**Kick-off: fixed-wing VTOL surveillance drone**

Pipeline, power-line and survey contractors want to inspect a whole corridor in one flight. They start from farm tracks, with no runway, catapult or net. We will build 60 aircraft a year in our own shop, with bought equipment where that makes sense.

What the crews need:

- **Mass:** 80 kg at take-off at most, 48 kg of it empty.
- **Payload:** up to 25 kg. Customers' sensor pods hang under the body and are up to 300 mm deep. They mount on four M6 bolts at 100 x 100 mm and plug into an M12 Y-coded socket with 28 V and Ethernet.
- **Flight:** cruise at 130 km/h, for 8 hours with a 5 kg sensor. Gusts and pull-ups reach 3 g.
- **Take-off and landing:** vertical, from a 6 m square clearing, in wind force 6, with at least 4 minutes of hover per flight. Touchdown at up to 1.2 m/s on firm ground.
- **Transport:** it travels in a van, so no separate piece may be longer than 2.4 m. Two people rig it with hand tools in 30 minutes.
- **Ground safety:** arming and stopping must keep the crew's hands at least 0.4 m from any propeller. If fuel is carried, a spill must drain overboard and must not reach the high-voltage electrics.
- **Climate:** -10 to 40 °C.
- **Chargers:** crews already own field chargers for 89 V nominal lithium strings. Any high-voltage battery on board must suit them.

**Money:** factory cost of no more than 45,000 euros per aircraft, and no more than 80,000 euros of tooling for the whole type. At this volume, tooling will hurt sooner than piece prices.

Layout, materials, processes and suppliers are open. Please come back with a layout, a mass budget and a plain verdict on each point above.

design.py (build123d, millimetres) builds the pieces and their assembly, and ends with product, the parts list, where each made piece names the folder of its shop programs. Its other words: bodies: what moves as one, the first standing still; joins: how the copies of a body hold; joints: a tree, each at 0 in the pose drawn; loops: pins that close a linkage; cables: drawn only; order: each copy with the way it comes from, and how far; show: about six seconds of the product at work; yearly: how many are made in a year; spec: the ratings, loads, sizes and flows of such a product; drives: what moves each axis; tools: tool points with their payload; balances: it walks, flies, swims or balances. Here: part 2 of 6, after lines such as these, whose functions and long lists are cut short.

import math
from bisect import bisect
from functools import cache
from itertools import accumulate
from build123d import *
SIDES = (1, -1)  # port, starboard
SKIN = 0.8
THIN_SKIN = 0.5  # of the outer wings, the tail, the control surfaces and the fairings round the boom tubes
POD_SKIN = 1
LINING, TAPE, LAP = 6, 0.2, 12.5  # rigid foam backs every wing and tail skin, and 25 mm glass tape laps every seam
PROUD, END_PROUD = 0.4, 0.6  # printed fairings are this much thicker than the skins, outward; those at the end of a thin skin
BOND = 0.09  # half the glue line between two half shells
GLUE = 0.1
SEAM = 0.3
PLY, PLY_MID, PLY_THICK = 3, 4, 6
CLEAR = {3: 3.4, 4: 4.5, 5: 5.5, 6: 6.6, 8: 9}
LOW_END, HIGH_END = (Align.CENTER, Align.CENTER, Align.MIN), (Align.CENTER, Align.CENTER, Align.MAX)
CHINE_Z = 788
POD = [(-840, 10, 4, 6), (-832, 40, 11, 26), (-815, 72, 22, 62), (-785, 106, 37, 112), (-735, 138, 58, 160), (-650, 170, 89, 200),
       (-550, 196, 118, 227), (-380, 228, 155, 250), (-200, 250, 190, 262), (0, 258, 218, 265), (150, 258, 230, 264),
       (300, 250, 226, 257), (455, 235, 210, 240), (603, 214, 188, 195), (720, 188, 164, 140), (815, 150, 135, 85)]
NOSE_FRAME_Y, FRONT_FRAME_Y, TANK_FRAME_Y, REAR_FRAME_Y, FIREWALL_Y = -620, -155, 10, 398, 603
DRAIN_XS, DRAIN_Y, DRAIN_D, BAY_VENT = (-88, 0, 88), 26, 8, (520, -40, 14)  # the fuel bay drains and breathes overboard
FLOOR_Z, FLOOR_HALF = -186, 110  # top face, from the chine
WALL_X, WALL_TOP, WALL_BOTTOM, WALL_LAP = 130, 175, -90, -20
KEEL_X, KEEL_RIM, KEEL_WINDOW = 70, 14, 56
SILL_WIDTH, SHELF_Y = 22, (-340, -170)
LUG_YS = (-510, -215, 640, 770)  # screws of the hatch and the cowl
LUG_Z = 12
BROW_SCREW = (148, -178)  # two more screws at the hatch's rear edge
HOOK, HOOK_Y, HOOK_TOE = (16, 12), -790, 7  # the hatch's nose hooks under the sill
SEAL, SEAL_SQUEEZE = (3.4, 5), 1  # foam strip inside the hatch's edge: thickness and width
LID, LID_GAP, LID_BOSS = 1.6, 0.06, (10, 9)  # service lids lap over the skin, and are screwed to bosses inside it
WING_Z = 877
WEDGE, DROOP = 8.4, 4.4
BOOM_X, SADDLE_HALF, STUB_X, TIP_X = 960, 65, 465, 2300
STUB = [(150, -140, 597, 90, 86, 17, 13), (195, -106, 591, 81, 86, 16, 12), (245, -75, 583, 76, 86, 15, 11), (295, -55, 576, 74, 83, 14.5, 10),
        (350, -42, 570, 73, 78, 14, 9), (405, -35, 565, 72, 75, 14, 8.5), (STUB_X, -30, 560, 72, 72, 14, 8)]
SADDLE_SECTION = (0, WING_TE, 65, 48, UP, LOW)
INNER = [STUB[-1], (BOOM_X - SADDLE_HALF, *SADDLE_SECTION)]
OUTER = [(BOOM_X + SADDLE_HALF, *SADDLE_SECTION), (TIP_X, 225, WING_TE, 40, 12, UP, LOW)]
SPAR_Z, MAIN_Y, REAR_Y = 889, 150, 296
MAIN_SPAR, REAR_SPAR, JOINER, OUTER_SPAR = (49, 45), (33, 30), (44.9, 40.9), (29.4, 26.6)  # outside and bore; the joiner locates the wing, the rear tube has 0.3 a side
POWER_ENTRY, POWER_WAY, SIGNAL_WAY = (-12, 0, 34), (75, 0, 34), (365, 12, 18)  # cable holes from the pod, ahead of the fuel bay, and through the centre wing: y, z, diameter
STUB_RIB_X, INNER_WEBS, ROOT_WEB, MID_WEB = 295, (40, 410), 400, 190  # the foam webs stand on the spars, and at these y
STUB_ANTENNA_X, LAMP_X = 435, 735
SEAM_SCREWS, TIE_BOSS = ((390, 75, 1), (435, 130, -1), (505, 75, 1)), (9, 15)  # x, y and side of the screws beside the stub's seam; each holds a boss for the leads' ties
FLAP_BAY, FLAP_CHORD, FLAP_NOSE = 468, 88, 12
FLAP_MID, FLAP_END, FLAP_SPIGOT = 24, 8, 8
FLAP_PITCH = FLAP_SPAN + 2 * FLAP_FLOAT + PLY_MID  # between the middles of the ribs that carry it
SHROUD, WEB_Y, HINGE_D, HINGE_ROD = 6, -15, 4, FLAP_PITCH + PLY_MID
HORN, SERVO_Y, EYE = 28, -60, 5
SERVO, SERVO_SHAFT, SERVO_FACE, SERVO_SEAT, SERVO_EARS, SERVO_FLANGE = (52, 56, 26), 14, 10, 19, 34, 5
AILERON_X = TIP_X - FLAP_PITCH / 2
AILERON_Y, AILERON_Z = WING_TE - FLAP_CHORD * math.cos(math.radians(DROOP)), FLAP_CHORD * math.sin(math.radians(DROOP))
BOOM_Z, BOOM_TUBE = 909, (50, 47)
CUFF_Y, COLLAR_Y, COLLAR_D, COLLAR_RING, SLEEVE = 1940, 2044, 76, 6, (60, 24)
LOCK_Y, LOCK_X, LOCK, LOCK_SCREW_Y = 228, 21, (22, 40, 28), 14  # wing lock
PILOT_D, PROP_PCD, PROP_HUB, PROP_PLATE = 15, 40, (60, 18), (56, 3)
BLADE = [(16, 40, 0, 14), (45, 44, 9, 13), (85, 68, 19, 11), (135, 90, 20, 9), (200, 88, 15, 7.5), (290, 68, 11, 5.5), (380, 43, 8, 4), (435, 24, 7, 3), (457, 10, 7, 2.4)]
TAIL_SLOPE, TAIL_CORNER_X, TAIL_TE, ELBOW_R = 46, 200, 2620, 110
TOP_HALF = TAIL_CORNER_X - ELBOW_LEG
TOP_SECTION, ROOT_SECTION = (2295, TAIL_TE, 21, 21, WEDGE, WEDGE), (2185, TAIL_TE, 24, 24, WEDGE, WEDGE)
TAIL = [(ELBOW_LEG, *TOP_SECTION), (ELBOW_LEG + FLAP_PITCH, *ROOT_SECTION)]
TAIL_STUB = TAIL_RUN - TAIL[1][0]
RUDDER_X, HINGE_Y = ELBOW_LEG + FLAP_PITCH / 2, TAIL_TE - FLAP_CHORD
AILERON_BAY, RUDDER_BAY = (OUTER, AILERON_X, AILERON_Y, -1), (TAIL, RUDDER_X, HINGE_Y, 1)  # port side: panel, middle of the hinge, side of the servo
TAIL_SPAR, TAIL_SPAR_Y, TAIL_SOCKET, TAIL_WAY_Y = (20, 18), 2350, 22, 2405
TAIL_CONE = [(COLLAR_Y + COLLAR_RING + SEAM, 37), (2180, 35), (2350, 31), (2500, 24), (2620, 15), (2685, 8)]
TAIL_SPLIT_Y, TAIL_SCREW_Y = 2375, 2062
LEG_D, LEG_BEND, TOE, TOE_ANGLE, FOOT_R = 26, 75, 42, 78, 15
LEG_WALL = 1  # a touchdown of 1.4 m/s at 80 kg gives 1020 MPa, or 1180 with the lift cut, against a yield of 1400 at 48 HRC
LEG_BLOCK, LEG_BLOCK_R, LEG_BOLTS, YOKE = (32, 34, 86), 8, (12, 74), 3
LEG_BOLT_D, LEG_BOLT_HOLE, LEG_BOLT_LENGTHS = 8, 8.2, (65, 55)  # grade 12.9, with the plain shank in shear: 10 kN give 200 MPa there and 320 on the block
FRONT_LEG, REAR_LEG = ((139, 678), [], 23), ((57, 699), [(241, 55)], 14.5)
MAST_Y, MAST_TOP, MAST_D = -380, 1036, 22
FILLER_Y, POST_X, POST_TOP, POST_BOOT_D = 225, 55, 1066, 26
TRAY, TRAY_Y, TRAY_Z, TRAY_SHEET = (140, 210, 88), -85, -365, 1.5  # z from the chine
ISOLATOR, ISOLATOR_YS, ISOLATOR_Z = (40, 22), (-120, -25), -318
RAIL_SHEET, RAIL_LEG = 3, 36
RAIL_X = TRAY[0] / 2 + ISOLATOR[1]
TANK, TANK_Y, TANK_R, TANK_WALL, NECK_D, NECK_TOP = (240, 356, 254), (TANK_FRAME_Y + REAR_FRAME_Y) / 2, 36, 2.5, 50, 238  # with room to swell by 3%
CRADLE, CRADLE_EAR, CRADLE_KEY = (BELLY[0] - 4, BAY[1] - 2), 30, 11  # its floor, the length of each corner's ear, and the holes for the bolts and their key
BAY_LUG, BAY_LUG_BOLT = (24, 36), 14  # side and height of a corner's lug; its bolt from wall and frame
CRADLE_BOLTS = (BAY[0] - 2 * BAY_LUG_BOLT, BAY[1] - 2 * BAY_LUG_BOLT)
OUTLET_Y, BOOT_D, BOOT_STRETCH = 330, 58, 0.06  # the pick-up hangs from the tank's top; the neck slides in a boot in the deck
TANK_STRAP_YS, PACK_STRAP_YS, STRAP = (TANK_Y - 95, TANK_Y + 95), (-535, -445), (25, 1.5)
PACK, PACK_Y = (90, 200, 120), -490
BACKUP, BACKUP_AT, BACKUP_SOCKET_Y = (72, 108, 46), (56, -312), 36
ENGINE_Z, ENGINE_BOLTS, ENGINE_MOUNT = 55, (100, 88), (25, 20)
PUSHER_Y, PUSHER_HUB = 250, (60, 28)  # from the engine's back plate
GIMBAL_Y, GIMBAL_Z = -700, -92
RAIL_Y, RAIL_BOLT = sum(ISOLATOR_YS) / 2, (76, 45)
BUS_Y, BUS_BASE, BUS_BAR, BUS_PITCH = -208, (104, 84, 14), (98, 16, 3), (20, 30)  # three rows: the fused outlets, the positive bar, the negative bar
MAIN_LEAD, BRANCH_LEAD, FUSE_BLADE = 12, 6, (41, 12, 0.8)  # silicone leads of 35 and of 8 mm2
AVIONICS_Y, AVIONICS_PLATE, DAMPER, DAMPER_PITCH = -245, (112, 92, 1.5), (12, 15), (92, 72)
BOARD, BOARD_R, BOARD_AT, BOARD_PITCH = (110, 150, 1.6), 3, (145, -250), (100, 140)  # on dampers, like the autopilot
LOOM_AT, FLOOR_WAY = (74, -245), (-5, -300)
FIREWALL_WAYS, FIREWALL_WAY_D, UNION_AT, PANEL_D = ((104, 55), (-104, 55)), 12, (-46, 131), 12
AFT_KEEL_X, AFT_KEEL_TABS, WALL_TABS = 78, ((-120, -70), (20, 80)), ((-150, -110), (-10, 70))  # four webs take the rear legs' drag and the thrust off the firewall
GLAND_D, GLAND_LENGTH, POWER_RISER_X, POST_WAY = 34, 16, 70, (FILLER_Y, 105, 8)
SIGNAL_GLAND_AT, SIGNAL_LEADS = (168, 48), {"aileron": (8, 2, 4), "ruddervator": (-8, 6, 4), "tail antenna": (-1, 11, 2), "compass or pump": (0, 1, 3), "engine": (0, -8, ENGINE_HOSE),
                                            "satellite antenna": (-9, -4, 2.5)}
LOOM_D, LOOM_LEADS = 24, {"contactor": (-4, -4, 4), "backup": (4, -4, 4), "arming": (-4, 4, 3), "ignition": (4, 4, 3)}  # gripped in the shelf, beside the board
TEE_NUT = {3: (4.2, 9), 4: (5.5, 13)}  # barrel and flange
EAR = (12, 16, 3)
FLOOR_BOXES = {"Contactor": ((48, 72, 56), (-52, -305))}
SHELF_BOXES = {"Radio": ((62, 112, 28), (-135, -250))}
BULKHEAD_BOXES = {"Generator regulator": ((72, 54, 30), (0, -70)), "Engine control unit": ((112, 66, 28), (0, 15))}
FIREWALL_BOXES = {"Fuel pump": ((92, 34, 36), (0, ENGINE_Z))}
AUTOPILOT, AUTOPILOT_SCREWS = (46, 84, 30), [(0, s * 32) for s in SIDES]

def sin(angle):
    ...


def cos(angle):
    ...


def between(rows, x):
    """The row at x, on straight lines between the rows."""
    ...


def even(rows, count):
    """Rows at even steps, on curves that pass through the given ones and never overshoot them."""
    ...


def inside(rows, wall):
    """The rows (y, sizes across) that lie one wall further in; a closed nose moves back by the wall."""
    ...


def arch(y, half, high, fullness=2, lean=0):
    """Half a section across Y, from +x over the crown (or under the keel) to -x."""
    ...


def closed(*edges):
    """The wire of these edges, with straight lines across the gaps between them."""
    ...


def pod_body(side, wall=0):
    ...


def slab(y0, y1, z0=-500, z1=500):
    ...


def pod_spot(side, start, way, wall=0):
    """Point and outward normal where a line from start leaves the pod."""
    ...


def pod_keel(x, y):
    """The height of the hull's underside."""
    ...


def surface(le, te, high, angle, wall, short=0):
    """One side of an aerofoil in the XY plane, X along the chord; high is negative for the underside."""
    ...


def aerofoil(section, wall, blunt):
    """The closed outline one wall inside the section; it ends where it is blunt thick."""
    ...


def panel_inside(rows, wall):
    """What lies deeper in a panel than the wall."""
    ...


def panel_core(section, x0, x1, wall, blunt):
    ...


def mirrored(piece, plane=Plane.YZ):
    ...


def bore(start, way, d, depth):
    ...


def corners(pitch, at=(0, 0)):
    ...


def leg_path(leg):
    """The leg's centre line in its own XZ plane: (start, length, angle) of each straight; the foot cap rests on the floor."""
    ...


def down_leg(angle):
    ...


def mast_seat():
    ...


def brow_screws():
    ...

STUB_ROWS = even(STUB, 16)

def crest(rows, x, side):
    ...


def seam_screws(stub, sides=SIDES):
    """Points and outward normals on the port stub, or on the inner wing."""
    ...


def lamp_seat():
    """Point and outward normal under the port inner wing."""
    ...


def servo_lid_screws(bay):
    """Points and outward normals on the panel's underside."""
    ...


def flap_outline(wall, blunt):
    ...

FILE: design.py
@cache
def make_tail_elbow():
    """About its centre of bend, symmetric to the YZ plane."""
    def swept(face, spare):
        angle = TAIL_SLOPE - 2 * math.degrees(spare / ELBOW_R)
        return Solid.revolve((Plane.YZ.shift_origin((0, 0, ELBOW_R)) * face).rotate(Axis.Y, -angle / 2), angle, Axis.Y)

    band = Face.make_rect(26, 60, Plane((TAIL_SPAR_Y, 0, 0)))
    with BuildPart() as part:
        add(swept(Face(aerofoil(TOP_SECTION, -PROUD, 1.2)), SEAM))
        add(swept(Face(aerofoil(TOP_SECTION, THIN_SKIN, 1)), -2) - swept(band, PLY_MID / 2 + 1), mode=Mode.SUBTRACT)
        for s in SIDES:
            mouth, way = Vector(s * ELBOW_R * sin(TAIL_SLOPE / 2), TAIL_SPAR_Y, ELBOW_R * cos(TAIL_SLOPE / 2)), Vector(-s * cos(TAIL_SLOPE / 2), 0, sin(TAIL_SLOPE / 2))
            add(bore(mouth, way, TAIL_SPAR[0] + 2 * GLUE, TAIL_SOCKET + 1), mode=Mode.SUBTRACT)
    return part.part


@cache
def tail_root():
    """The cone that ends a boom, with the stub of the tail toward -x and the socket for its spar."""
    (y0, _), (y1, r1) = TAIL_CONE[0], TAIL_CONE[-1]
    tube, sleeve, wall = BOOM_TUBE[0] / 2 + 0.15, SLEEVE[0] / 2 + 0.15, SKIN + PROUD
    radius = lambda y: between(even(TAIL_CONE, 60), y)[1] - wall
    with BuildPart() as part:
        with BuildSketch():
            with BuildLine():
                Spline(*[(r, y) for y, r in even(TAIL_CONE, 12)])
                ThreePointArc((r1, y1), (r1 * 0.65, y1 + r1 * 0.65), (0, y1 + r1 * 0.9))
                Polyline((0, y1 + r1 * 0.9), (0, y0), TAIL_CONE[0][::-1])
            make_face()
        revolve(axis=Axis.Y)
        add(panel_core(ROOT_SECTION, SEAM - TAIL_STUB, 0, -END_PROUD, 1.2))
        band = Solid.make_box(TAIL_STUB, 26, 80, Plane((PLY_MID / 2 + GLUE - TAIL_STUB, TAIL_SPAR_Y - 13, -40)))
        add(panel_core(ROOT_SECTION, -TAIL_STUB - 1, -1, THIN_SKIN, 1) - band, mode=Mode.SUBTRACT)
        with BuildSketch():
            hollow = [(radius(y), y) for y in (y0 + SLEEVE[1] + 2, 2180, 2260, TAIL_SPAR_Y - 22)]
            cone = [(radius(y), y) for y in (TAIL_SPLIT_Y + 6, 2440, 2500, 2560, 2620, y1 - 3)]
            Polygon((0, y0), (sleeve + 0.8, y0), (sleeve, y0 + 0.8), (sleeve, y0 + SLEEVE[1]), *hollow, (tube, TAIL_SPAR_Y - 16), (tube, TAIL_SPLIT_Y + 3), *cone, (0, y1 - 3), align=None)
        revolve(axis=Axis.Y, mode=Mode.SUBTRACT)
        add(bore((-TAIL_STUB, TAIL_SPAR_Y, 0), (1, 0, 0), TAIL_SPAR[0] + 2 * GLUE, TAIL_STUB - tube - 2), mode=Mode.SUBTRACT)
        for s in SIDES:
            add([bore((0, TAIL_SCREW_Y, 0), (0, 0, s), CLEAR[4], 40), bore((0, TAIL_SCREW_Y, s * 36), (0, 0, s), 9, 4)], mode=Mode.SUBTRACT)
    return part.part


@cache
def make_tail_root():
    with BuildPart() as part:
        add(tail_root() & slab(COLLAR_Y, TAIL_SPLIT_Y - GLUE / 2))
    return part.part


@cache
def make_tail_cone():
    with BuildPart() as part:
        add(tail_root() & slab(TAIL_SPLIT_Y + GLUE / 2, TAIL_TE + 100))
    return part.part


# ---------------------------------------------------------------- legs
def leg(path):
    straights = leg_path(path)
    with BuildPart() as part:
        with BuildLine() as line:
            for (start, length, angle), after in zip(straights, [*straights[1:], None]):
                Line(start, start + down_leg(angle) * length)
                if after:
                    TangentArc(start + down_leg(angle) * length, after[0], tangent=down_leg(angle))
        top, _, angle = straights[0]
        with BuildSketch(Plane(top, z_dir=down_leg(angle))):
            Circle(LEG_D / 2)
            Circle(LEG_D / 2 - LEG_WALL, mode=Mode.SUBTRACT)
        sweep(path=line.wire())
        add([bore(top + down_leg(angle) * s - (0, LEG_D, 0), (0, 1, 0), LEG_BOLT_HOLE, 2 * LEG_D) for s in LEG_BOLTS], mode=Mode.SUBTRACT)
    return part.part


def make_front_leg():
    return leg(FRONT_LEG)


def make_rear_leg():
    return leg(REAR_LEG)


# ---------------------------------------------------------------- propellers
def blade_sides(radius, chord, pitch, thick):
    """Back and face of a blade along +x that leads toward +y, each from leading to trailing edge."""
    at = lambda u, z: Vector(radius, u * chord, u * chord * math.tan(math.radians(pitch)) + z * thick)
    return [Edge.make_bezier(at(0.4, 0), at(0.4, 0.9 * k), at(0.05, 1.5 * k), at(-0.6, 0.55 * k), at(-0.6, 0)) for k in (0.72, -0.45)]


def propeller(rows, hub):
    blade = Solid.make_loft([Wire(blade_sides(*row)) for row in even(rows, 18)])
    with BuildPart() as part:
        Cylinder(hub[0] / 2, hub[1])
        add([blade, blade.rotate(Axis.Z, 180)])
        Hole(PILOT_D / 2 + 0.05)
        with PolarLocations(PROP_PCD / 2, 4, 45):
            Hole(CLEAR[5] / 2)
    return part.part


@cache
def make_propeller_ccw():
    return propeller(BLADE, PROP_HUB)


def make_propeller_cw():
    return mirrored(make_propeller_ccw(), Plane.XZ)


def make_pusher_propeller():
    return propeller([(16 + (r - 16) * 0.825, max(0.78 * chord, 44 - r / 10), 1.6 * pitch, 1.5 * thick) for r, chord, pitch, thick in BLADE], PUSHER_HUB)


# ---------------------------------------------------------------- pod structure
def plate(sketch, thick):
    with BuildPart() as part:
        extrude(sketch, amount=thick, dir=(0, 0, 1))
    return part.part


def pod_half_width(y):
    return between(even(POD, 200), y)[1]


def leg_bolt_spots(path):
    top, _, angle = leg_path(path)[0]
    return [(s * p.X, p.Z - CHINE_Z) for s in SIDES for p in (top + down_leg(angle) * along for along in LEG_BOLTS)]


def pod_section(y, thick, sides=SIDES):
    """The pod's inside where it is narrowest across a frame."""
    with BuildSketch() as section:
        for side in sides:
            cuts = [(pod_body(side, POD_SKIN + GLUE) & Plane.XZ.offset(-y + k * thick / 2)).faces()[0] for k in (1, -1)]
            cut = min(cuts, key=lambda face: face.area)
            add(Plane.XZ.offset(-cut.center().Y).to_local_coords(cut))
    return section.sketch


def sill_notch_x(y):
    return pod_half_width(y) - SILL_WIDTH - 4


def frame_blank(y, thick, full=True):
    """Notched from above for the sill."""
    with BuildSketch() as blank:
        add(pod_section(y, thick, SIDES if full else (-1,)))
        with Locations(*[(s * (sill_notch_x(y) + 100), 150 - PLY - GLUE) for s in SIDES]):
            Rectangle(200, 300, mode=Mode.SUBTRACT)
    return blank.sketch


def cheek(y, thick=PLY_MID):
    """Closes a frame's notch once the sill is in."""
    with BuildSketch() as outline:
        add(pod_section(y, thick, (1,)))
        with Locations((sill_notch_x(y) + GLUE, GLUE / 2)):
            Rectangle(100, 300, align=Align.MIN, mode=Mode.INTERSECT)
    return plate(outline.sketch, thick)


def make_front_cheek():
    return cheek(FRONT_FRAME_Y)


def make_tank_cheek():
    return cheek(TANK_FRAME_Y)


def make_firewall_cheek():
    return cheek(FIREWALL_Y)


def slotted_frame(y, lobes=(), holes=()):
    """A frame with slots for the side walls, windows on both sides, and round holes."""
    with BuildSketch() as outline:
        add(frame_blank(y, PLY_MID))
        with Locations(*[(s * WALL_X, WALL_LAP - GLUE) for s in SIDES]):
            Rectangle(PLY_MID + 0.2, 300, align=(Align.CENTER, Align.MIN), mode=Mode.SUBTRACT)
        for x, z, width, height in lobes:
            with Locations(*[(s * x, z) for s in (SIDES if x else (1,))]):
                RectangleRounded(width, height, min(width, height, 90) / 2 - 1, mode=Mode.SUBTRACT)
        for spots, d in holes:
            with Locations(*spots):
                Circle(d / 2, mode=Mode.SUBTRACT)
    return outline.sketch


def floor_slot(width=100):
    return Face.make_rect(width + 0.4, PLY_MID + 0.3, Plane((0, FLOOR_Z - PLY_MID / 2, 0)))


def make_nose_frame():
    with BuildSketch() as outline:
        add(frame_blank(NOSE_FRAME_Y, PLY, full=False))
        with Locations((0, 50 - PLY - GLUE)):
            Rectangle(500, 100, mode=Mode.SUBTRACT)
        with Locations((0, -92)):
            RectangleRounded(210, 134, 50, mode=Mode.SUBTRACT)
        add(floor_slot(), mode=Mode.SUBTRACT)
    return plate(outline.sketch, PLY)


def make_front_frame():
    """A driver reaches the front legs' bolts through it."""
    under = FLOOR_Z - PLY_MID - GLUE
    with BuildSketch() as outline:
        add(slotted_frame(FRONT_FRAME_Y, [(180, 25, 58, 150), (168, -112, 76, 90), (0, -226, 120, 34)], [(leg_bolt_spots(FRONT_LEG)[1::2], 14)]))
        with Locations((0, under)):
            Rectangle(2 * FLOOR_HALF + 0.4, 60, align=(Align.CENTER, Align.MIN), mode=Mode.SUBTRACT)
            RectangleRounded(2 * FLOOR_HALF + 0.4, 160 - FLOOR_Z, 45, align=(Align.CENTER, Align.MIN), mode=Mode.SUBTRACT)
    return plate(outline.sketch, PLY_MID)


def make_tank_frame():
    glands = [(s * SIGNAL_GLAND_AT[0], SIGNAL_GLAND_AT[1]) for s in SIDES]
    with BuildSketch() as outline:
        add(slotted_frame(TANK_FRAME_Y, holes=[(leg_bolt_spots(FRONT_LEG), LEG_BOLT_HOLE), (glands, GLAND_D), (screws_of(BULKHEAD_BOXES), TEE_NUT[4][0])]))
        add(floor_slot(2 * FLOOR_HALF), mode=Mode.SUBTRACT)
    return plate(outline.sketch, PLY_MID)


def limbers(y):
    """Notches that let spilt fuel run along the hull to the drains."""
    return [(x, pod_keel(x, y)) for x in DRAIN_XS]


def make_rear_frame():
    lobes = [(0, 12, 206, 350), (174, 30, 54, 150), (162, -104, 46, 84), (0, -212, 130, 30)]
    return plate(slotted_frame(REAR_FRAME_Y, lobes, [(limbers(REAR_FRAME_Y), 14)]), PLY_MID)


def yoke_outline(half):
    with BuildSketch() as outline:
        Polygon(*half[::-1], *[(-x, z) for x, z in half], align=None)
        fillet(outline.vertices(), 6)
    return outline.sketch


def yoke(half, path, slots=()):
    """Ties the blocks of two legs together, so that the frame behind it bears no bending; half lists its corners on the port side."""
    with BuildSketch() as outline:
        add(yoke_outline(half))
        with Locations(*leg_bolt_spots(path)):
            Circle(LEG_BOLT_HOLE / 2, mode=Mode.SUBTRACT)
        for x, z, length, height in slots:
            with Locations((x, z)):
                SlotOverall(length, height, mode=Mode.SUBTRACT)
    return plate(outline.sketch, YOKE)


def make_front_yoke():
    under, inner = FLOOR_Z - PLY_MID - 3, FLOOR_HALF + 3
    return yoke([(inner, under), (inner + 14, -102), (156, -102), (194, -186), (150, -228), (60, -252)], FRONT_LEG, [(s * 42, -222, 70, 24) for s in SIDES])


REAR_YOKE = [(40, -62), (141, -126), (122, -151), (56, -124)]


def make_rear_yoke():
    return yoke(REAR_YOKE, REAR_LEG)


def hull_section(x):
    """The hull's inside along the aircraft; X runs aft, Y up."""
    plane = Plane.YZ.offset(x)
    return plane.to_local_coords((pod_body(-1, POD_SKIN + GLUE) & plane).faces()[0])


def keel(y0, y1, straps, windows):
    """Stands under the floor between two frames, notched for the straps."""
    top = FLOOR_Z - PLY_MID - GLUE
    with BuildSketch() as outline:
        add(hull_section(KEEL_X + PLY / 2))
        with Locations((y0 + GLUE, top)):
            Rectangle(y1 - y0 - 2 * GLUE, 100, align=(Align.MIN, Align.MAX), mode=Mode.INTERSECT)
        with Locations(*[(y, top) for y in straps]):
            Rectangle(STRAP[0] + 2, 6, mode=Mode.SUBTRACT)
        for y, height in windows:
            with Locations((y, top - KEEL_RIM - height / 2)):
                SlotOverall(KEEL_WINDOW, height, mode=Mode.SUBTRACT)
    return plate(outline.sketch, PLY)


def trim_to_hull(outline, x):
    """What of a web's outline lies in the pod."""
    return outline - (Face.make_rect(2000, 400, Plane((0, -210, 0))) - hull_section(x))


def tabs(spans):
    """Corners, from below, of a web's tabs through the firewall."""
    face = FIREWALL_Y - PLY_MID / 2 - GLUE
    return [corner for low, high in spans for corner in ((face, low), (face + PLY_MID, low), (face + PLY_MID, high), (face, high))]


def make_aft_keel():
    front, rear = REAR_FRAME_Y + PLY_MID / 2 + GLUE, FIREWALL_Y - PLY_MID / 2 - GLUE
    with BuildSketch() as outline:
        Polygon((front, -270), (rear, -270), *tabs(AFT_KEEL_TABS), (rear, 112), (rear - 22, 112), (front, -205), align=None)
        with BuildSketch(mode=Mode.SUBTRACT) as window:
            Polygon((front + 36, -200), (rear - 30, -166), (rear - 30, 40), align=None)
            fillet(window.vertices(), 12)
    return plate(trim_to_hull(outline.sketch, AFT_KEEL_X + PLY_MID / 2), PLY_MID)


def make_front_keel():
    return keel(NOSE_FRAME_Y + PLY / 2, FRONT_FRAME_Y - PLY_MID / 2, (*PACK_STRAP_YS, BACKUP_AT[1]), ((-410, 22), (-340, 30), (-270, 34), (-200, 38)))


def make_rear_keel():
    inner = CRADLE[1] / 2 - PLY
    return keel(TANK_Y - inner, TANK_Y + inner, TANK_STRAP_YS, ((60, 40), (132, 40), (204, 38), (276, 34), (348, 28)))


def cradle_former(way):
    """Closes the cradle at its front (way -1) or its rear, and hands the keels' load to the bolts."""
    y, top = TANK_Y + way * (CRADLE[1] - PLY) / 2, FLOOR_Z - PLY_MID - GLUE
    with BuildSketch() as outline:
        add(pod_section(y, PLY, (-1,)))
        with Locations((0, top)):
            Rectangle(CRADLE[0], 100, align=(Align.CENTER, Align.MAX), mode=Mode.INTERSECT)
        with Locations((0, top - KEEL_RIM)):
            SlotOverall(2 * (KEEL_X - KEEL_RIM), 40 if way < 0 else 22, align=(Align.CENTER, Align.MAX), mode=Mode.SUBTRACT)
        if way > 0:
            with Locations(*limbers(y)):
                Circle(7, mode=Mode.SUBTRACT)
    return plate(outline.sketch, PLY)


def make_front_cradle_former():
    return cradle_former(-1)


def make_rear_cradle_former():
    return cradle_former(1)


def make_cradle_floor():
    with BuildSketch() as outline:
        Rectangle(2 * FLOOR_HALF, CRADLE[1])
        with GridLocations(0, CRADLE[1] - CRADLE_EAR, 1, 2):
            RectangleRounded(CRADLE[0], CRADLE_EAR, 2)
        with GridLocations(0, 176, 1, 2):
            RectangleRounded(126, 156, 30, mode=Mode.SUBTRACT)
        with Locations(*corners(CRADLE_BOLTS)):
            Circle(CLEAR[5] / 2, mode=Mode.SUBTRACT)
    return plate(outline.sketch, PLY_MID)


def make_bay_lug():
    """About its corner between a side wall and a frame, to both of which it is glued."""
    side, high = BAY_LUG
    cut = 2 * BAY_LUG_BOLT + 7 - side
    with BuildPart() as part:
        with BuildSketch():
            Polygon((GLUE / 2, GLUE / 2), (side, GLUE / 2), (side, cut), (cut, side), (GLUE / 2, side), align=None)
        extrude(amount=high)
        with Locations((3, 3, 13)):
            Box(side, side, high, align=Align.MIN, mode=Mode.SUBTRACT)
        add(bore((BAY_LUG_BOLT, BAY_LUG_BOLT, 0), (0, 0, 1), 6, 11.5), mode=Mode.SUBTRACT)
    return part.part


def box_screws(size, at):
    """The two ears of a box lie along its longer side."""
    reach = (max(size[:2]) + EAR[0]) / 2
    return [(at[0] + s * reach * (size[0] >= size[1]), at[1] + s * reach * (size[0] < size[1])) for s in SIDES]


def screws_of(boxes):
    return [spot for size, at in boxes.values() for spot in box_screws(size, at)]


def make_firewall():
    with BuildSketch() as outline:
        add(frame_blank(FIREWALL_Y, PLY_MID))
        for x, spans in ((WALL_X, WALL_TABS), (AFT_KEEL_X, AFT_KEEL_TABS)):
            for low, high in spans:
                with Locations(*[(s * x, (low + high) / 2) for s in SIDES]):
                    Rectangle(PLY_MID + 0.2, high - low + 0.4, mode=Mode.SUBTRACT)
        for spots, d in ((corners(ENGINE_BOLTS, (0, ENGINE_Z)), CLEAR[6]), (screws_of(FIREWALL_BOXES), TEE_NUT[4][0]), (leg_bolt_spots(REAR_LEG), LEG_BOLT_HOLE),
                         (FIREWALL_WAYS, FIREWALL_WAY_D), ([UNION_AT], PANEL_D + 0.2)):
            with Locations(*spots):
                Circle(d / 2, mode=Mode.SUBTRACT)
    return plate(outline.sketch, PLY_MID)


SHIELD = 0.5
SHIELD_Y = FIREWALL_Y + (PLY_MID + SHIELD) / 2


def make_heat_shield():
    """Bright sheet over the firewall's whole rear face, cut round what stands on it."""
    with BuildSketch() as outline:
        add(frame_blank(SHIELD_Y, SHIELD))
        add(offset(yoke_outline(REAR_YOKE), 0.5, mode=Mode.PRIVATE), mode=Mode.SUBTRACT)
        for spots, d in ((corners(ENGINE_BOLTS, (0, ENGINE_Z)), ENGINE_MOUNT[0] + 2), (screws_of(FIREWALL_BOXES), TEE_NUT[4][1] + 1), (FIREWALL_WAYS, FIREWALL_WAY_D + 2), ([UNION_AT], 19)):
            with Locations(*spots):
                Circle(d / 2, mode=Mode.SUBTRACT)
    return plate(outline.sketch, SHIELD)


def make_cheek_shield():
    return cheek(SHIELD_Y, SHIELD)


@cache
def make_side_wall():
    """X runs aft, Y up."""
    front, rear, wing = FRONT_FRAME_Y + PLY_MID / 2 + GLUE, FIREWALL_Y - PLY_MID / 2 - GLUE, WING_Z - CHINE_Z
    finger = math.floor(pod_spot(1, (WALL_X + PLY_MID / 2, TANK_FRAME_Y - 6, 0), (0, 0, 1), POD_SKIN + GLUE)[0].Z * 2) / 2  # fills the tank frame's slot
    feet = [(TANK_FRAME_Y, WALL_BOTTOM), (TANK_FRAME_Y, -270), (rear, -270)]
    limber = (DRAIN_Y + 24, pod_keel(WALL_X, DRAIN_Y + 24), 14)
    ways = [(POWER_ENTRY[0], wing + POWER_ENTRY[1], GLAND_D), (SIGNAL_WAY[0], wing + SIGNAL_WAY[1], SIGNAL_WAY[2]), POST_WAY, limber]
    with BuildSketch() as outline:
        Polygon((front, WALL_BOTTOM), *feet, *tabs(WALL_TABS), (rear, 115), (420, WALL_TOP), (TANK_FRAME_Y + 14, WALL_TOP), (TANK_FRAME_Y + 6, finger), (TANK_FRAME_Y - 6, finger),
                (TANK_FRAME_Y - 14, 140), (front - PLY_MID, 110), (front - PLY_MID, WALL_LAP), (front, WALL_LAP), align=None)
        with Locations((TANK_FRAME_Y, WALL_LAP), (REAR_FRAME_Y, WALL_LAP)):
            Rectangle(PLY_MID + 0.2, 300, align=(Align.CENTER, Align.MAX), mode=Mode.SUBTRACT)
        for y, z, d in ((MAIN_Y, SPAR_Z - CHINE_Z, MAIN_SPAR[0] + 0.2), (REAR_Y, SPAR_Z - CHINE_Z, REAR_SPAR[0] + 0.2), *ways):
            with Locations((y, z)):
                Circle(d / 2, mode=Mode.SUBTRACT)
        for y, z, length, height in ((-72, -2, 118, 124), (88, -10, 100, 108), (222, -10, 110, 108), (338, 5, 70, 100), (500, 38, 150, 135),
                                     (92, -154, 108, 140), (222, -151, 116, 136), (334, -137, 72, 144), (454, -120, 80, 140), (546, -104, 68, 104)):
            with Locations((y, z)):
                RectangleRounded(length, height, 30, mode=Mode.SUBTRACT)
    return plate(trim_to_hull(outline.sketch, WALL_X + PLY_MID / 2), PLY_MID)


def rail_bolts():
    return [(s * RAIL_BOLT[0], RAIL_Y + k * RAIL_BOLT[1]) for s in SIDES for k in SIDES]


def make_floor():
    front = NOSE_FRAME_Y + PLY / 2 + GLUE
    half = [(50, front - PLY), (50, front), (80, front), (FLOOR_HALF, -565), (FLOOR_HALF, TANK_FRAME_Y + PLY_MID / 2 - GLUE)]
    with BuildSketch() as outline:
        Polygon(*half, *[(-x, y) for x, y in half[::-1]], align=None)
        with Locations(*[(s * (PACK[0] + 3), y) for s in SIDES for y in PACK_STRAP_YS], *[(BACKUP_AT[0] + s * (BACKUP[0] / 2 + 2), BACKUP_AT[1]) for s in SIDES]):
            Rectangle(5, STRAP[0] + 2, mode=Mode.SUBTRACT)
        with Locations(*[(s * (RAIL_X + (RAIL_SHEET - RAIL_BEND) / 2), RAIL_Y) for s in SIDES]):
            Rectangle(RAIL_SHEET + RAIL_BEND + 1, RAIL_LENGTH + 2, mode=Mode.SUBTRACT)
        for spots, d in ((rail_bolts(), CLEAR[5]), ([FLOOR_WAY], 22), (screws_of(FLOOR_BOXES) + box_screws(BUS_BASE, (0, BUS_Y)), TEE_NUT[4][0])):
            with Locations(*spots):
                Circle(d / 2, mode=Mode.SUBTRACT)
        for y, width, length in ((PACK_Y, 120, 170), (RAIL_Y, 90, 110)):
            with Locations((0, y)):
                RectangleRounded(width, length, 30, mode=Mode.SUBTRACT)
    return plate(outline.sketch, PLY_MID)


def gimbal_screws():
    return [(28 * sin(a), 28 * cos(a)) for a in (0, 120, 240)]


def make_sill():
    """The rim inside the hull's edge, with the shelves for the camera and the avionics."""
    def bay(ys):
        port = [Vector(pod_half_width(y) - SILL_WIDTH - 1, y) for y in ys]
        return Face(closed(Edge.make_spline(port), Edge.make_spline([Vector(-p.X, p.Y) for p in port[::-1]])))

    with BuildSketch() as outline:
        add((pod_body(-1, POD_SKIN + GLUE) & Plane.XY.offset(-PLY)).faces()[0].translate((0, 0, PLY)))
        with Locations((0, LUG_YS[-1] + 75)):
            Rectangle(600, 100, mode=Mode.SUBTRACT)
        add([bay((NOSE_FRAME_Y + 10, -550, -450, SHELF_Y[0])), bay((SHELF_Y[1], -80, 10, 150, 300, 398, 500, 603, 720, 805))], mode=Mode.SUBTRACT)
        for spots, d in (([(x, GIMBAL_Y + y) for x, y in gimbal_screws()], CLEAR[3]), (corners(DAMPER_PITCH, (0, AVIONICS_Y)), CLEAR[3]),
                         (corners(BOARD_PITCH, BOARD_AT), CLEAR[3]), (screws_of(SHELF_BOXES), TEE_NUT[4][0]),
                         ([(0, GIMBAL_Y), LOOM_AT], LOOM_D), ([(0, AVIONICS_Y)], 64), ([(s * 85, GIMBAL_Y + 25) for s in SIDES], 64)):
            with Locations(*spots):
                Circle(d / 2, mode=Mode.SUBTRACT)
        with Locations(BOARD_AT, SHELF_BOXES["Radio"][1]):
            RectangleRounded(76, 96, 20, mode=Mode.SUBTRACT)
        with Locations((0, HOOK_Y + HOOK[1] / 2 + 0.3)):
            Rectangle(HOOK[0] + 1, HOOK[1] + HOOK_TOE + 3, align=(Align.CENTER, Align.MAX), mode=Mode.SUBTRACT)
    return plate(outline.sketch, PLY)


def make_antenna_shelf():
    with BuildSketch() as outline:
        RectangleRounded(2 * WALL_X + PLY_MID, 80, 4)
        Circle(NECK_D / 2 + 3, mode=Mode.SUBTRACT)
        with GridLocations(2 * POST_X, 0, 2, 1):
            Circle(3.25, mode=Mode.SUBTRACT)
    return plate(outline.sketch, PLY)


LUG_LEAN, LUG_SEAT = 5.5, POD_SKIN + 0.12


def make_cover_lug():
    """Stands on the sill, over the seal; X points out through the cover."""
    face = lambda z: -LUG_SEAT / cos(LUG_LEAN) - (z - LUG_Z) * math.tan(math.radians(LUG_LEAN))
    with BuildPart() as part:
        with BuildSketch(Plane.XZ):
            Polygon((face(0) - SEAL[0], 0), (face(0) - SEAL[0], SEAL[1] + 0.5), (face(6) - 0.5, SEAL[1] + 0.5), (face(8), 8), (face(16), 16), (face(19) - 0.6, 19), (-14, 18), (-19, 0), align=None)
        extrude(amount=7, both=True)
        add(bore((0, 0, LUG_Z), (-cos(LUG_LEAN), 0, -sin(LUG_LEAN)), 5, 12), mode=Mode.SUBTRACT)
    return part.part

def brow_lean():
    """How far the hatch rises toward the tail at its rear screws."""
    return -math.degrees(math.asin(brow_screws()[0][1].Y))


def make_brow_lug():
    """Stands on the front frame, under the seal; Z points out through the hatch."""
    lean, back = brow_lean(), FRONT_FRAME_Y - PLY_MID / 2 - BROW_SCREW[1] - GLUE / 2
    face = lambda y: -LUG_SEAT / cos(lean) + y * math.tan(math.radians(lean))
    with BuildPart() as part:
        with BuildSketch(Plane.YZ):
            Polygon((-6, face(-6)), (-6, -15), (back, -26), (back, -4), (11, -4), (6, face(6)), align=None)
        extrude(amount=5.5, both=True)
        add(bore((0, 0, 0), (0, sin(lean), -cos(lean)), 5, 12), mode=Mode.SUBTRACT)
    return part.part


def tank_body(wall):
    with BuildPart() as part:
        with Locations((0, 0, wall)):
            Box(*(size - 2 * wall for size in TANK), align=LOW_END)
        fillet(part.edges(), TANK_R - wall)
        with Locations((0, FILLER_Y - TANK_Y, TANK[2] - 10)):
            Cylinder(NECK_D / 2 - wall, NECK_TOP - FLOOR_Z - TANK[2] + 10 - wall, align=LOW_END)
        neck = part.edges().filter_by(GeomType.CIRCLE).filter_by(lambda e: abs(e.radius - NECK_D / 2 + wall) < 0.01).sort_by(Axis.Z)
        fillet(neck[0], 8 + wall)
        fillet(part.edges().sort_by(Axis.Z)[-1], 6.5 - wall)
    return part.part


FILLER_D, OUTLET_D = 35, 26  # the clunk passes the outlet's hole, on its hose


def make_fuel_tank():
    with BuildPart() as part:
        add(tank_body(0))
        add(tank_body(TANK_WALL), mode=Mode.SUBTRACT)
        add([bore((0, FILLER_Y - TANK_Y, NECK_TOP - FLOOR_Z), (0, 0, -1), FILLER_D, 8), bore((0, OUTLET_Y - TANK_Y, TANK[2]), (0, 0, -1), OUTLET_D, 8)], mode=Mode.SUBTRACT)
    return part.part


BUS_COVER, BUS_RIM, BUS_SCREW_X, BUS_TOP = (105, BUS_BASE[1], 1.5), 26, 30, BUS_BASE[2] + BUS_BAR[2]
BRANCH_XS = [s * k * BUS_PITCH[0] for s in SIDES for k in (2, 1)]  # port front, port rear, starboard front, starboard rear


def bus_terminals():
    """Place, top of the insert, and seat of the screw."""
    bars = [(x, y, BUS_BASE[2], BUS_TOP + FUSE_BLADE[2] * (x != 0 and y == 0)) for y in (0, BUS_PITCH[1]) for x in (0, *BRANCH_XS)]
    return bars + [(x, -BUS_PITCH[1], BUS_TOP, BUS_TOP + FUSE_BLADE[2]) for x in BRANCH_XS]


def make_bus_base():
    with BuildPart() as part:
        with BuildSketch():
            RectangleRounded(*BUS_COVER[:2], 3)
            RectangleRounded(BUS_BASE[0] + 2 * EAR[0], EAR[1], 4)
            with Locations(*box_screws(BUS_BASE, (0, 0))):
                Circle(CLEAR[4] / 2, mode=Mode.SUBTRACT)
            with Locations((0, -BUS_PITCH[1] / 2)):
                SlotOverall(BUS_BAR[0] - 8, 12, mode=Mode.SUBTRACT)
        extrude(amount=EAR[2])
        with BuildSketch():
            RectangleRounded(*BUS_COVER[:2], 3)
            RectangleRounded(BUS_COVER[0] - 3, BUS_COVER[1] - 3, 1.5, mode=Mode.SUBTRACT)
            with Locations((0, BUS_PITCH[1] / 2)):
                Rectangle(BUS_COVER[0] - 1, 2)  # barrier between the poles
                with GridLocations(2 * BUS_SCREW_X, 0, 2, 1):
                    Circle(3.5)
        extrude(amount=BUS_RIM)
        add([bore((x, y, 0), (0, 0, 1), 13, top) for x, y, top, _ in bus_terminals()])
        add([bore((x, y, top), (0, 0, -1), 7, 12.5) for x, y, top, _ in bus_terminals()], mode=Mode.SUBTRACT)
        add([bore((s * BUS_SCREW_X, BUS_PITCH[1] / 2, BUS_RIM), (0, 0, -1), 2.3, 10) for s in SIDES], mode=Mode.SUBTRACT)
    return part.part


def make_bus_cover():
    """The main leads fill its holes, and the others pass slots that no finger does."""
    with BuildSketch() as outline:
        RectangleRounded(*BUS_COVER[:2], 3)
        with Locations(*[(x, s * BUS_COVER[1] / 2) for x in BRANCH_XS for s in SIDES]):
            SlotOverall(BUS_COVER[1] - 2 * BUS_PITCH[1] + 8, 8, rotation=90, mode=Mode.SUBTRACT)
        with Locations((0, 0), (0, BUS_PITCH[1])):
            Circle(MAIN_LEAD / 2 + 0.5, mode=Mode.SUBTRACT)
        with Locations(*[(s * BUS_SCREW_X, BUS_PITCH[1] / 2) for s in SIDES]):
            Circle(CLEAR[3] / 2, mode=Mode.SUBTRACT)
    return plate(outline.sketch, BUS_COVER[2])


def make_bus_bar():
    with BuildSketch() as outline:
        RectangleRounded(*BUS_BAR[:2], 3)
        with GridLocations(BUS_PITCH[0], 0, 5, 1):
            Circle(CLEAR[6] / 2, mode=Mode.SUBTRACT)
    return plate(outline.sketch, BUS_BAR[2])


def make_avionics_plate():
    with BuildSketch() as outline:
        RectangleRounded(*AVIONICS_PLATE[:2], 8)
        for spots, d in ((corners(DAMPER_PITCH), CLEAR[3]), (AUTOPILOT_SCREWS, CLEAR[4])):
            with Locations(*spots):
                Circle(d / 2, mode=Mode.SUBTRACT)
        with GridLocations(74, 0, 2, 1):
            SlotOverall(50, 20, rotation=90, mode=Mode.SUBTRACT)
    return plate(outline.sketch, AVIONICS_PLATE[2])


def make_power_board():
    with BuildSketch() as outline:
        RectangleRounded(*BOARD[:2], BOARD_R)
        with Locations(*corners(BOARD_PITCH)):
            Circle(1.6, mode=Mode.SUBTRACT)
    return plate(outline.sketch, BOARD[2])


# ---------------------------------------------------------------- fittings of the pod
PITOT_D, PITOT_DROP, PITOT_SEAT, PITOT_LENGTH, PITOT_BARB = 6, 7, 14, 102, (1.4, 4)  # the probe goes in from the front with both hoses on


def make_mast():
    """About its seat on the hatch."""
    point, normal = mast_seat()
    seat, top = Plane((0, 0, 0), x_dir=(1, 0, 0), z_dir=normal), MAST_TOP - CHINE_Z - point.Z
    with BuildPart() as part:
        with Locations((0, 0, -10)):
            Cylinder(MAST_D / 2, top + 10, align=LOW_END)
        split(bisect_by=seat, keep=Keep.TOP)
        with BuildSketch(seat):
            Ellipse(22, 28)
        extrude(amount=3)
        with BuildSketch(Plane.XY.offset(top - 14)):
            SlotOverall(60, 12)  # flow vanes
        extrude(amount=3)
        with Locations((0, -7, top - PITOT_DROP)):
            Cylinder(6, 48, rotation=(90, 0, 0))
        with Locations(*[seat.location * Pos(0, k * 19) for k in SIDES]):
            Cylinder(4, 11, align=LOW_END)
            Cylinder(1.15, 9.5, align=LOW_END, mode=Mode.SUBTRACT)
        add([bore((0, 0, -10), (0, 0, 1), 9, top + 10 - 4), bore((0, 0, top - PITOT_DROP), (0, -1, 0), PITOT_D + 0.2, 40)], mode=Mode.SUBTRACT)
    return part.part


def flange(wall, thick, radius, height):
    """In the XY plane: a bend from the floor at y = 0 up into a wall whose outside is at x = wall."""
    outside = radius + thick
    with BuildSketch() as section:
        with Locations((wall - outside, outside)):
            Circle(outside)
            Circle(radius, mode=Mode.SUBTRACT)
            Rectangle(outside, outside, align=(Align.MIN, Align.MAX), mode=Mode.INTERSECT)
        with Locations((wall - thick, outside)):
            Rectangle(thick, height - outside, align=Align.MIN)
    return section.sketch


TRAY_BEND, TRAY_RELIEF, TRAY_WINDOW, TRAY_BOLTS, TRAY_PORT = 2.5, 2, (92, 26, 52), (100, 100), 70


def make_payload_tray():
    flat = [size - 2 * (TRAY_BEND + TRAY_SHEET) for size in TRAY[:2]]
    with BuildPart() as part:
        Box(*flat, TRAY_SHEET, align=LOW_END)
        for turn in (0, 90, 180, 270):
            across, along = (0, 1) if turn % 180 == 0 else (1, 0)
            extrude(Plane.XZ.rotated((0, 0, turn)) * flange(TRAY[across] / 2, TRAY_SHEET, TRAY_BEND, TRAY[2]), amount=flat[along] / 2 - TRAY_RELIEF, both=True)
        with BuildSketch(Plane.XZ):
            with Locations((0, TRAY_WINDOW[2])):
                RectangleRounded(*TRAY_WINDOW[:2], 3)
        extrude(amount=TRAY[1], mode=Mode.SUBTRACT)
        add([bore((-TRAY[0], y - TRAY_Y, ISOLATOR_Z - TRAY_Z), (1, 0, 0), CLEAR[6], 2 * TRAY[0]) for y in ISOLATOR_YS], mode=Mode.SUBTRACT)
        with Locations(*corners(TRAY_BOLTS)):  # for the payload, four M6
            Hole(CLEAR[6] / 2)
        Hole(TRAY_PORT / 2)
    return part.part


RAIL_BEND, RAIL_WEB, RAIL_DROP, ISOLATOR_PITCH = 4, 60, FLOOR_Z + RAIL_SHEET - ISOLATOR_Z, ISOLATOR_YS[1] - ISOLATOR_YS[0]
RAIL_LENGTH, RAIL_WINDOW, RAIL_GAP = ISOLATOR_PITCH + RAIL_LEG, (136, 43), 30


def rail_side():
    """One side of the rail: X along the aircraft, Y down from its top face."""
    with BuildSketch() as side:
        with Locations((0, RAIL_BEND + RAIL_SHEET)):
            Rectangle(RAIL_LENGTH, RAIL_DROP - RAIL_BEND - RAIL_SHEET, align=(Align.CENTER, Align.MIN))
        with Locations((0, RAIL_GAP)):
            RectangleRounded(ISOLATOR_PITCH - RAIL_LEG - 24, 200, 14, align=(Align.CENTER, Align.MIN), mode=Mode.SUBTRACT)
        with Locations((0, RAIL_WEB - 12)):
            RectangleRounded(ISOLATOR_PITCH - RAIL_LEG, 200, 28, align=(Align.CENTER, Align.MIN), mode=Mode.SUBTRACT)
        with Locations(*[(s * ISOLATOR_PITCH / 2, RAIL_DROP) for s in SIDES]):
            Circle(RAIL_LEG / 2)
            Circle(CLEAR[6] / 2, mode=Mode.SUBTRACT)
    return side.sketch


def rail_top():
    with BuildSketch() as top:
        Rectangle(2 * (RAIL_X - RAIL_BEND), RAIL_LENGTH)
        SlotOverall(*RAIL_WINDOW, mode=Mode.SUBTRACT)
        with GridLocations(2 * RAIL_BOLT[0], 2 * RAIL_BOLT[1], 2, 2):
            Circle(CLEAR[5] / 2, mode=Mode.SUBTRACT)
    return top.sketch


def make_payload_rail():
    """One stirrup across the floor, which carries a side load by itself; upside down, its top face at z = 0."""
    top, side, bend = rail_top(), rail_side(), flange(RAIL_X + RAIL_SHEET, RAIL_SHEET, RAIL_BEND, RAIL_BEND + RAIL_SHEET + 1)
    with BuildPart() as part:
        extrude(top, amount=RAIL_SHEET)
        for turn in (0, 180):
            extrude(Plane.XZ.rotated((0, 0, turn)) * bend, amount=RAIL_LENGTH / 2, both=True)
            extrude(Plane.YZ.rotated((0, 0, turn)).offset(RAIL_X) * side, amount=RAIL_SHEET)
    return part.part


def make_leg_block():
    with BuildPart() as part:
        with BuildSketch():
            RectangleRounded(*LEG_BLOCK[:2], LEG_BLOCK_R)
        extrude(amount=LEG_BLOCK[2])
        Hole(LEG_D / 2 + GLUE)
        add([bore((0, -LEG_BLOCK[1], z), (0, 1, 0), LEG_BOLT_HOLE, 2 * LEG_BLOCK[1]) for z in LEG_BOLTS], mode=Mode.SUBTRACT)
    return part.part


def make_foot_cap():
    """A skid of bare nylon, on which the foot slides outward as the leg springs."""
    with BuildPart() as part:
        with BuildSketch(Plane.XZ):
            with BuildLine():
                Polyline((0, FOOT_R), (0, 0), (LEG_D / 2 + GLUE, 0), (LEG_D / 2 + GLUE, -28), (FOOT_R - 0.8, -28), (FOOT_R, 0))
                RadiusArc((0, FOOT_R), (FOOT_R, 0), FOOT_R)
            make_face()
        revolve(axis=Axis.Z)
    return part.part


def make_leg_collar():
    """Half a ring: two go round a front leg, one behind a rear leg."""
    with BuildPart() as part:
        Cylinder(LEG_D / 2 + 5, 14)
        chamfer(part.edges().filter_by(GeomType.CIRCLE), 2)
        Hole(LEG_D / 2 + GLUE)
        split(bisect_by=Plane.XZ.offset(-GLUE), keep=Keep.BOTTOM)
    return part.part


# ---------------------------------------------------------------- ribs, webs and hinges
WING_HINGE, TAIL_HINGE = Pos(AILERON_Y, AILERON_Z) * Rot(0, 0, -DROOP), Pos(HINGE_Y, 0)
SPAR_RISE = SPAR_Z - WING_Z
SPAR_HOLES = [(MAIN_Y, SPAR_RISE, MAIN_SPAR[0] + 0.2), (REAR_Y, SPAR_RISE, REAR_SPAR[0] + 0.2)]
JOINER_HOLE, OUTER_HOLE, LEAD_HOLE = (MAIN_Y, SPAR_RISE, JOINER[0] + 0.2), (REAR_Y, SPAR_RISE, OUTER_SPAR[0] + 0.2), (*SIGNAL_WAY[:2], 12)
TAIL_SPAR_HOLE, TAIL_LEAD_HOLE = (TAIL_SPAR_Y, 0, TAIL_SPAR[0] + 0.2), (TAIL_WAY_Y, 0, 14)
WING_PIN, TAIL_PIN = (AILERON_Y, AILERON_Z, HINGE_D + 0.2), (HINGE_Y, 0, HINGE_D + 0.2)
SERVO_MID = SERVO_Y + SERVO_SHAFT - SERVO[1] / 2
SERVO_RIB_X = SERVO_SEAT + PLY_MID / 2


RIB_RIM, RIB_POST, RIB_BAY, RIB_NOSE = 10, 9, 95, (4, 10)  # the nose is cut back further where the tape runs past


def rib_windows(section, holes, end):
    """Corners of the windows between a rib's holes."""
    le, te, high, deep, up, low = section
    upper, lower = ([(p.X, p.Y) for edge in surface(le, te, h, angle, 0) for k in range(1, 21) for p in [edge @ (k / 20)]] for h, angle in ((high, up), (-deep, low)))
    rims = lambda y: (round(between(lower, y)[1] + RIB_RIM), round(between(upper, y)[1] - RIB_RIM))
    stops = [le + 30, *(y + k * (d / 2 + RIB_POST) for y, _, d in sorted(holes) if y < end for k in (-1, 1)), end - RIB_POST]
    windows = []
    for start, stop in zip(stops[::2], stops[1::2]):
        count = math.ceil((stop - start) / RIB_BAY)
        for k in range(count):
            y0, y1 = (round(start + (k + j) * (stop - start + RIB_POST) / count - j * RIB_POST) for j in (0, 1))
            (a, b), (c, d) = rims(y0), rims(y1)
            if min(y1 - y0 - 4, b - a, d - c) >= 12:
                windows.append([(y0, a), (y1, c), (y1, d), (y0, b)])
    return windows


def rib(section, thick, holes, hinge=None, servo=False, skin=THIN_SKIN, nose=RIB_NOSE[0], solid=(0, 0)):
    """X runs along the chord. With a hinge, it ends at the web ahead of the control surface. It has no window between the two y of solid."""
    end = section[1] - 115 if hinge is None else hinge.position.X + (SERVO_MID - SERVO_EARS - 3 if servo else WEB_Y - PLY)
    with BuildSketch() as outline:
        add(Face(aerofoil(section, skin + GLUE / 2, 3)))
        with Locations((section[0] + nose, 0)):
            Rectangle(20, 200, align=(Align.MAX, Align.CENTER), mode=Mode.SUBTRACT)
        if hinge is not None:
            with Locations(hinge * Pos(WEB_Y - PLY - GLUE, 0)):
                Rectangle(200, 100, align=(Align.MIN, Align.CENTER), mode=Mode.SUBTRACT)
        if servo:
            with Locations(hinge * Pos(SERVO_MID, 0)):
                Rectangle(SERVO[1] + 0.6, SERVO[2] + 0.6, mode=Mode.SUBTRACT)
                with GridLocations(2 * SERVO_EARS, 0, 2, 1):
                    Circle(TEE_NUT[3][0] / 2, mode=Mode.SUBTRACT)
        for y, z, d in holes:
            with Locations((y, z)):
                Circle(d / 2, mode=Mode.SUBTRACT)
        for window in rib_windows(section, holes, end):
            if not solid[0] < window[0][0] < solid[1]:
                with BuildSketch(mode=Mode.SUBTRACT) as cut:
                    Polygon(*window, align=None)
                    fillet(cut.vertices(), 4)
    return plate(outline.sketch, thick)


def section_at(rows, x):
    return between(rows, x)[1:]


ROOT_RIB_X = OUTER[0][0] + 0.5 + PLY_THICK / 2
FLAP_RIB_X = TIP_X - FLAP_PITCH


def make_stub_rib():
    """Hands the skins' torque to the two spars."""
    return rib(section_at(even(STUB, 200), STUB_RIB_X), PLY_MID, [*SPAR_HOLES, POWER_ENTRY, SIGNAL_WAY], skin=SKIN, solid=(MAIN_Y, REAR_Y))


def make_seam_rib():
    return rib(section_at(INNER, STUB_X + PLY_MID / 2), PLY_MID, [*SPAR_HOLES, POWER_WAY, SIGNAL_WAY], skin=SKIN)


@cache
def make_saddle_rib():
    return rib(SADDLE_SECTION, PLY_MID, [*SPAR_HOLES, POWER_WAY, SIGNAL_WAY, (LOCK_Y, SPAR_RISE, 24)], skin=SKIN, solid=(MAIN_Y, REAR_Y))


def make_root_rib():
    return rib(section_at(OUTER, ROOT_RIB_X + PLY_THICK / 2), PLY_THICK, [JOINER_HOLE, OUTER_HOLE, LEAD_HOLE, (LOCK_Y, SPAR_RISE, 8.4)], solid=(MAIN_Y, REAR_Y))


def make_flap_rib():
    """With the root rib, it hands the outer spar's bending to the joiner."""
    return rib(section_at(OUTER, FLAP_RIB_X + PLY_MID / 2), PLY_MID, [JOINER_HOLE, OUTER_HOLE, LEAD_HOLE, WING_PIN], nose=RIB_NOSE[1], solid=(MAIN_Y, REAR_Y))


def make_aileron_servo_rib():
    return rib(section_at(OUTER, AILERON_X - SERVO_SEAT), PLY_MID, [OUTER_HOLE], WING_HINGE, servo=True, nose=RIB_NOSE[1])


def make_tip_rib():
    return rib(section_at(OUTER, TIP_X + PLY_MID / 2), PLY_MID, [OUTER_HOLE, WING_PIN])


def make_tail_top_rib():
    return rib(TOP_SECTION, PLY_MID, [TAIL_SPAR_HOLE, TAIL_PIN])


def make_tail_servo_rib():
    return rib(section_at(TAIL, RUDDER_X + SERVO_SEAT), PLY_MID, [TAIL_SPAR_HOLE], TAIL_HINGE, servo=True, nose=RIB_NOSE[1])


def make_tail_root_rib():
    return rib(section_at(TAIL, TAIL[1][0] - PLY_MID / 2), PLY_MID, [TAIL_SPAR_HOLE, TAIL_LEAD_HOLE, TAIL_PIN])


def make_hinge_web():
    half = (FLAP_CHORD - WEB_Y) * math.tan(math.radians(WEDGE)) - THIN_SKIN - GLUE / 2
    with BuildSketch() as outline:
        Rectangle(FLAP_PITCH - PLY_MID - 2 * GLUE, 2 * round(half, 2))
        Rectangle(PLY + 0.2, 8.2, mode=Mode.SUBTRACT)
        with Locations(*[(s * (70 + 56 * k), 0) for s in SIDES for k in range(8)]):
            SlotOverall(40, 15, mode=Mode.SUBTRACT)
    return plate(outline.sketch, PLY)


def make_hinge_lug():
    with BuildSketch() as outline:
        Circle(6)
        Rectangle(-WEB_Y - GLUE, 12, align=(Align.MAX, Align.CENTER))
        Rectangle(PLY - WEB_Y, 8, align=(Align.MAX, Align.CENTER))
        Circle(HINGE_D / 2 + 0.12, mode=Mode.SUBTRACT)
    return plate(outline.sketch, PLY)


def flap_solid(x0, x1, wall, blunt):
    return Solid.extrude(Plane.YZ.offset(x0) * flap_outline(wall, blunt), (x1 - x0, 0, 0))


def flap_pockets(x0, x1):
    return [bore((x0, y, 0), (1, 0, 0), d, x1 - x0) for y, d in ((17, 14), (33, 10), (46, 7))]


@cache
def make_flap_end():
    with BuildPart() as part:
        add([flap_solid(0, FLAP_END, -BOND, 1.2), flap_solid(-FLAP_SPIGOT, 0, THIN_SKIN + GLUE / 2, 1.2)])
        add([bore((-20, 0, 0), (1, 0, 0), HINGE_D + 0.3, 40), *flap_pockets(-FLAP_SPIGOT, FLAP_END - 1.5)], mode=Mode.SUBTRACT)
    return part.part


HORN_HALF = EYE / 2 + 4.3


@cache
def make_flap_horn():
    reach = FLAP_MID / 2 + FLAP_SPIGOT
    with BuildPart() as part:
        add([flap_solid(-FLAP_MID / 2, FLAP_MID / 2, -BOND, 1.2), flap_solid(-reach, reach, THIN_SKIN + GLUE / 2, 1.2)])
        with BuildSketch(*[Plane.YZ.offset(s * (HORN_HALF - 2) - 2) for s in SIDES]):
            Polygon((-5, -8), (-5, -HORN), (3.4, -HORN - 3.6), (30, -7), align=None)
            with Locations((0, -HORN)):
                Circle(5)
        extrude(amount=4)
        with Locations((0, 7, 0)):
            Box(PLY + 0.6, 30, 30, align=(Align.CENTER, Align.MAX, Align.CENTER), mode=Mode.SUBTRACT)
        add([bore((-30, 0, 0), (1, 0, 0), HINGE_D + 0.3, 60), bore((-30, 0, -HORN), (1, 0, 0), 3.2, 60), *flap_pockets(-reach, -4), *flap_pockets(4, reach)], mode=Mode.SUBTRACT)
    return part.part


@cache
def make_servo_hood():
    """About the middle of the hinge line, on a ruddervator's lid."""
    rows = [(-140, 4, 14), (-118, 11, 21), (-90, 16, 28), (-70, 16, 29), (-48, 16, 29)]
    shape = lambda rows: Solid.make_loft([closed(arch(y, half, -deep)) for y, half, deep in rows]).translate((0, 0, -12))
    with BuildPart() as part:
        add(shape(even(rows, 10)))
        add(shape(inside(even(rows, 10), 1.3)).translate((0, 0.2, 0.2)), mode=Mode.SUBTRACT)
        add(panel_core(section_at(TAIL, RUDDER_X + 16), -30, 30, -BOND - LID_GAP - LID - GLUE, 1).translate((0, -HINGE_Y, 0)), mode=Mode.SUBTRACT)
    return part.part


# ---------------------------------------------------------------- foam linings and seam tapes
# Lining and webs are cut with a knife from bought core sheet, warmed round a former and glued. They keep a skin from buckling: the centre wing's
# widest cell bears 9 N/mm of shear, and a boom's 270 N m give 3.7; the outer wing's bears 10 N/mm of compression, and 3 g give 4.7.
HALF_RIB, TAPE_GLUE, TAPE_NOSE = PLY_MID / 2, 0.02, RIB_NOSE[1] - 1
STUB_XS, INNER_XS, TOP_XS = (STUB_RIB_X, STUB_X - HALF_RIB), (STUB_X + HALF_RIB, INNER[1][0] - HALF_RIB), (HALF_RIB - TOP_HALF, TOP_HALF - HALF_RIB)
OUTER_XS, TAIL_XS = (ROOT_RIB_X + PLY_THICK / 2, TIP_X - HALF_RIB), (TAIL[0][0] + HALF_RIB, TAIL[1][0] - HALF_RIB)
AILERON_RIB_X, RUDDER_RIB_X = AILERON_X - SERVO_RIB_X, RUDDER_X + SERVO_RIB_X
SERVO_POCKET, STUD_POCKET = ((-48, 68), (-121, 0), (-60, SERVO[2] / 2 + 0.5)), 40  # from and to: toward the servo, aft, up


def block(xs, ys=(-500, 3000), zs=(-200, 200)):
    return Solid.make_box(*(abs(b - a) for a, b in (xs, ys, zs)), Plane((min(xs), min(ys), min(zs))))


def hinge_place(bay):
    return Pos(bay[1], bay[2], AILERON_Z) * Rot(-DROOP, 0, 0) if bay is AILERON_BAY else Pos(bay[1], bay[2])


def behind_web(bay):
    reach = FLAP_PITCH / 2 + HALF_RIB + GLUE
    return hinge_place(bay) * block((-reach, reach), (WEB_Y - PLY - GLUE, 200))


def servo_room(bay):
    """For the control surface, the servo, and the bosses of its lid."""
    xs, ys, zs = SERVO_POCKET
    bosses = [bore(point + way, -way, LID_BOSS[0] + 2, LID_BOSS[1] + 3) for point, way in servo_lid_screws(bay)]
    return [behind_web(bay), hinge_place(bay) * block([bay[3] * x for x in xs], ys, zs), *bosses]


def tie_rooms(stub):
    return [bore(point + way, -way, TIE_BOSS[0] + 11, TIE_BOSS[1] + 3) for point, way in seam_screws(stub)]


def spanwise(holes, xs):
    return [bore((xs[0] - 1, y, z), (1, 0, 0), d, xs[1] - xs[0] + 2) for y, z, d in holes]


def lining(rows, skin, xs, spars, webs=(), rooms=()):
    """The foam in one bay between two ribs: round the section, and in webs that tie both skins to each spar."""
    cells = panel_inside(rows, skin + GLUE / 2 + LINING) - [block((-3000, 3000), (y - LINING / 2, y + LINING / 2)) for y in (*(spar[0] for spar in spars), *webs)]
    with BuildPart() as part:
        add(panel_inside(rows, skin + GLUE / 2) & block((xs[0] + GLUE, xs[1] - GLUE)))
        for room in (cells, *spanwise(spars, xs), *rooms):
            add(room, mode=Mode.SUBTRACT)
    return part.part


def taping(rows, skin, xs, spars, rooms=()):
    """Tape under the seams at nose and trailing edge, and round both ends, where it folds down onto the ribs."""
    def bare(x):
        _, le, te, *_, up, low = between(rows, x)
        tail = te - LAP - (2 * skin + 3) / (math.tan(math.radians(up)) + math.tan(math.radians(low)))
        half = [(le + TAPE_NOSE, LAP), (le - 20, LAP), (le - 20, 150), (tail, 150)]
        return Wire.make_polygon([(x, y, z) for y, z in half] + [(x, y, -z) for y, z in half[::-1]])

    x0, x1 = xs[0] + TAPE_GLUE, xs[1] - TAPE_GLUE
    with BuildPart() as part:
        add(panel_inside(rows, skin + TAPE_GLUE) & block((x0, x1)))
        for room in (Solid.make_loft([bare(x0 + LAP), bare(x1 - LAP)], ruled=True), panel_inside(rows, skin + TAPE_GLUE + TAPE) & block((x0 + TAPE, x1 - TAPE)),
                     panel_inside(rows, RIB_RIM - 1), *spanwise(spars, xs), *rooms):
            add(room, mode=Mode.SUBTRACT)
    return part.part


@cache
def make_stub_lining_port():
    return lining(STUB_ROWS, SKIN, STUB_XS, SPAR_HOLES, rooms=[bore(crest(STUB_ROWS, STUB_ANTENNA_X, 1) + (0, 0, 5), (0, 0, -1), STUD_POCKET, 50), *tie_rooms(True)])


@cache
def make_inner_lining_port():
    point, way = lamp_seat()
    return lining(INNER, SKIN, INNER_XS, SPAR_HOLES, INNER_WEBS, [bore(point + way * 5, -way, STUD_POCKET, 60), *tie_rooms(False)])


@cache
def make_root_lining_port():
    return lining(OUTER, THIN_SKIN, (OUTER_XS[0], FLAP_RIB_X - HALF_RIB), [JOINER_HOLE, OUTER_HOLE], [ROOT_WEB])
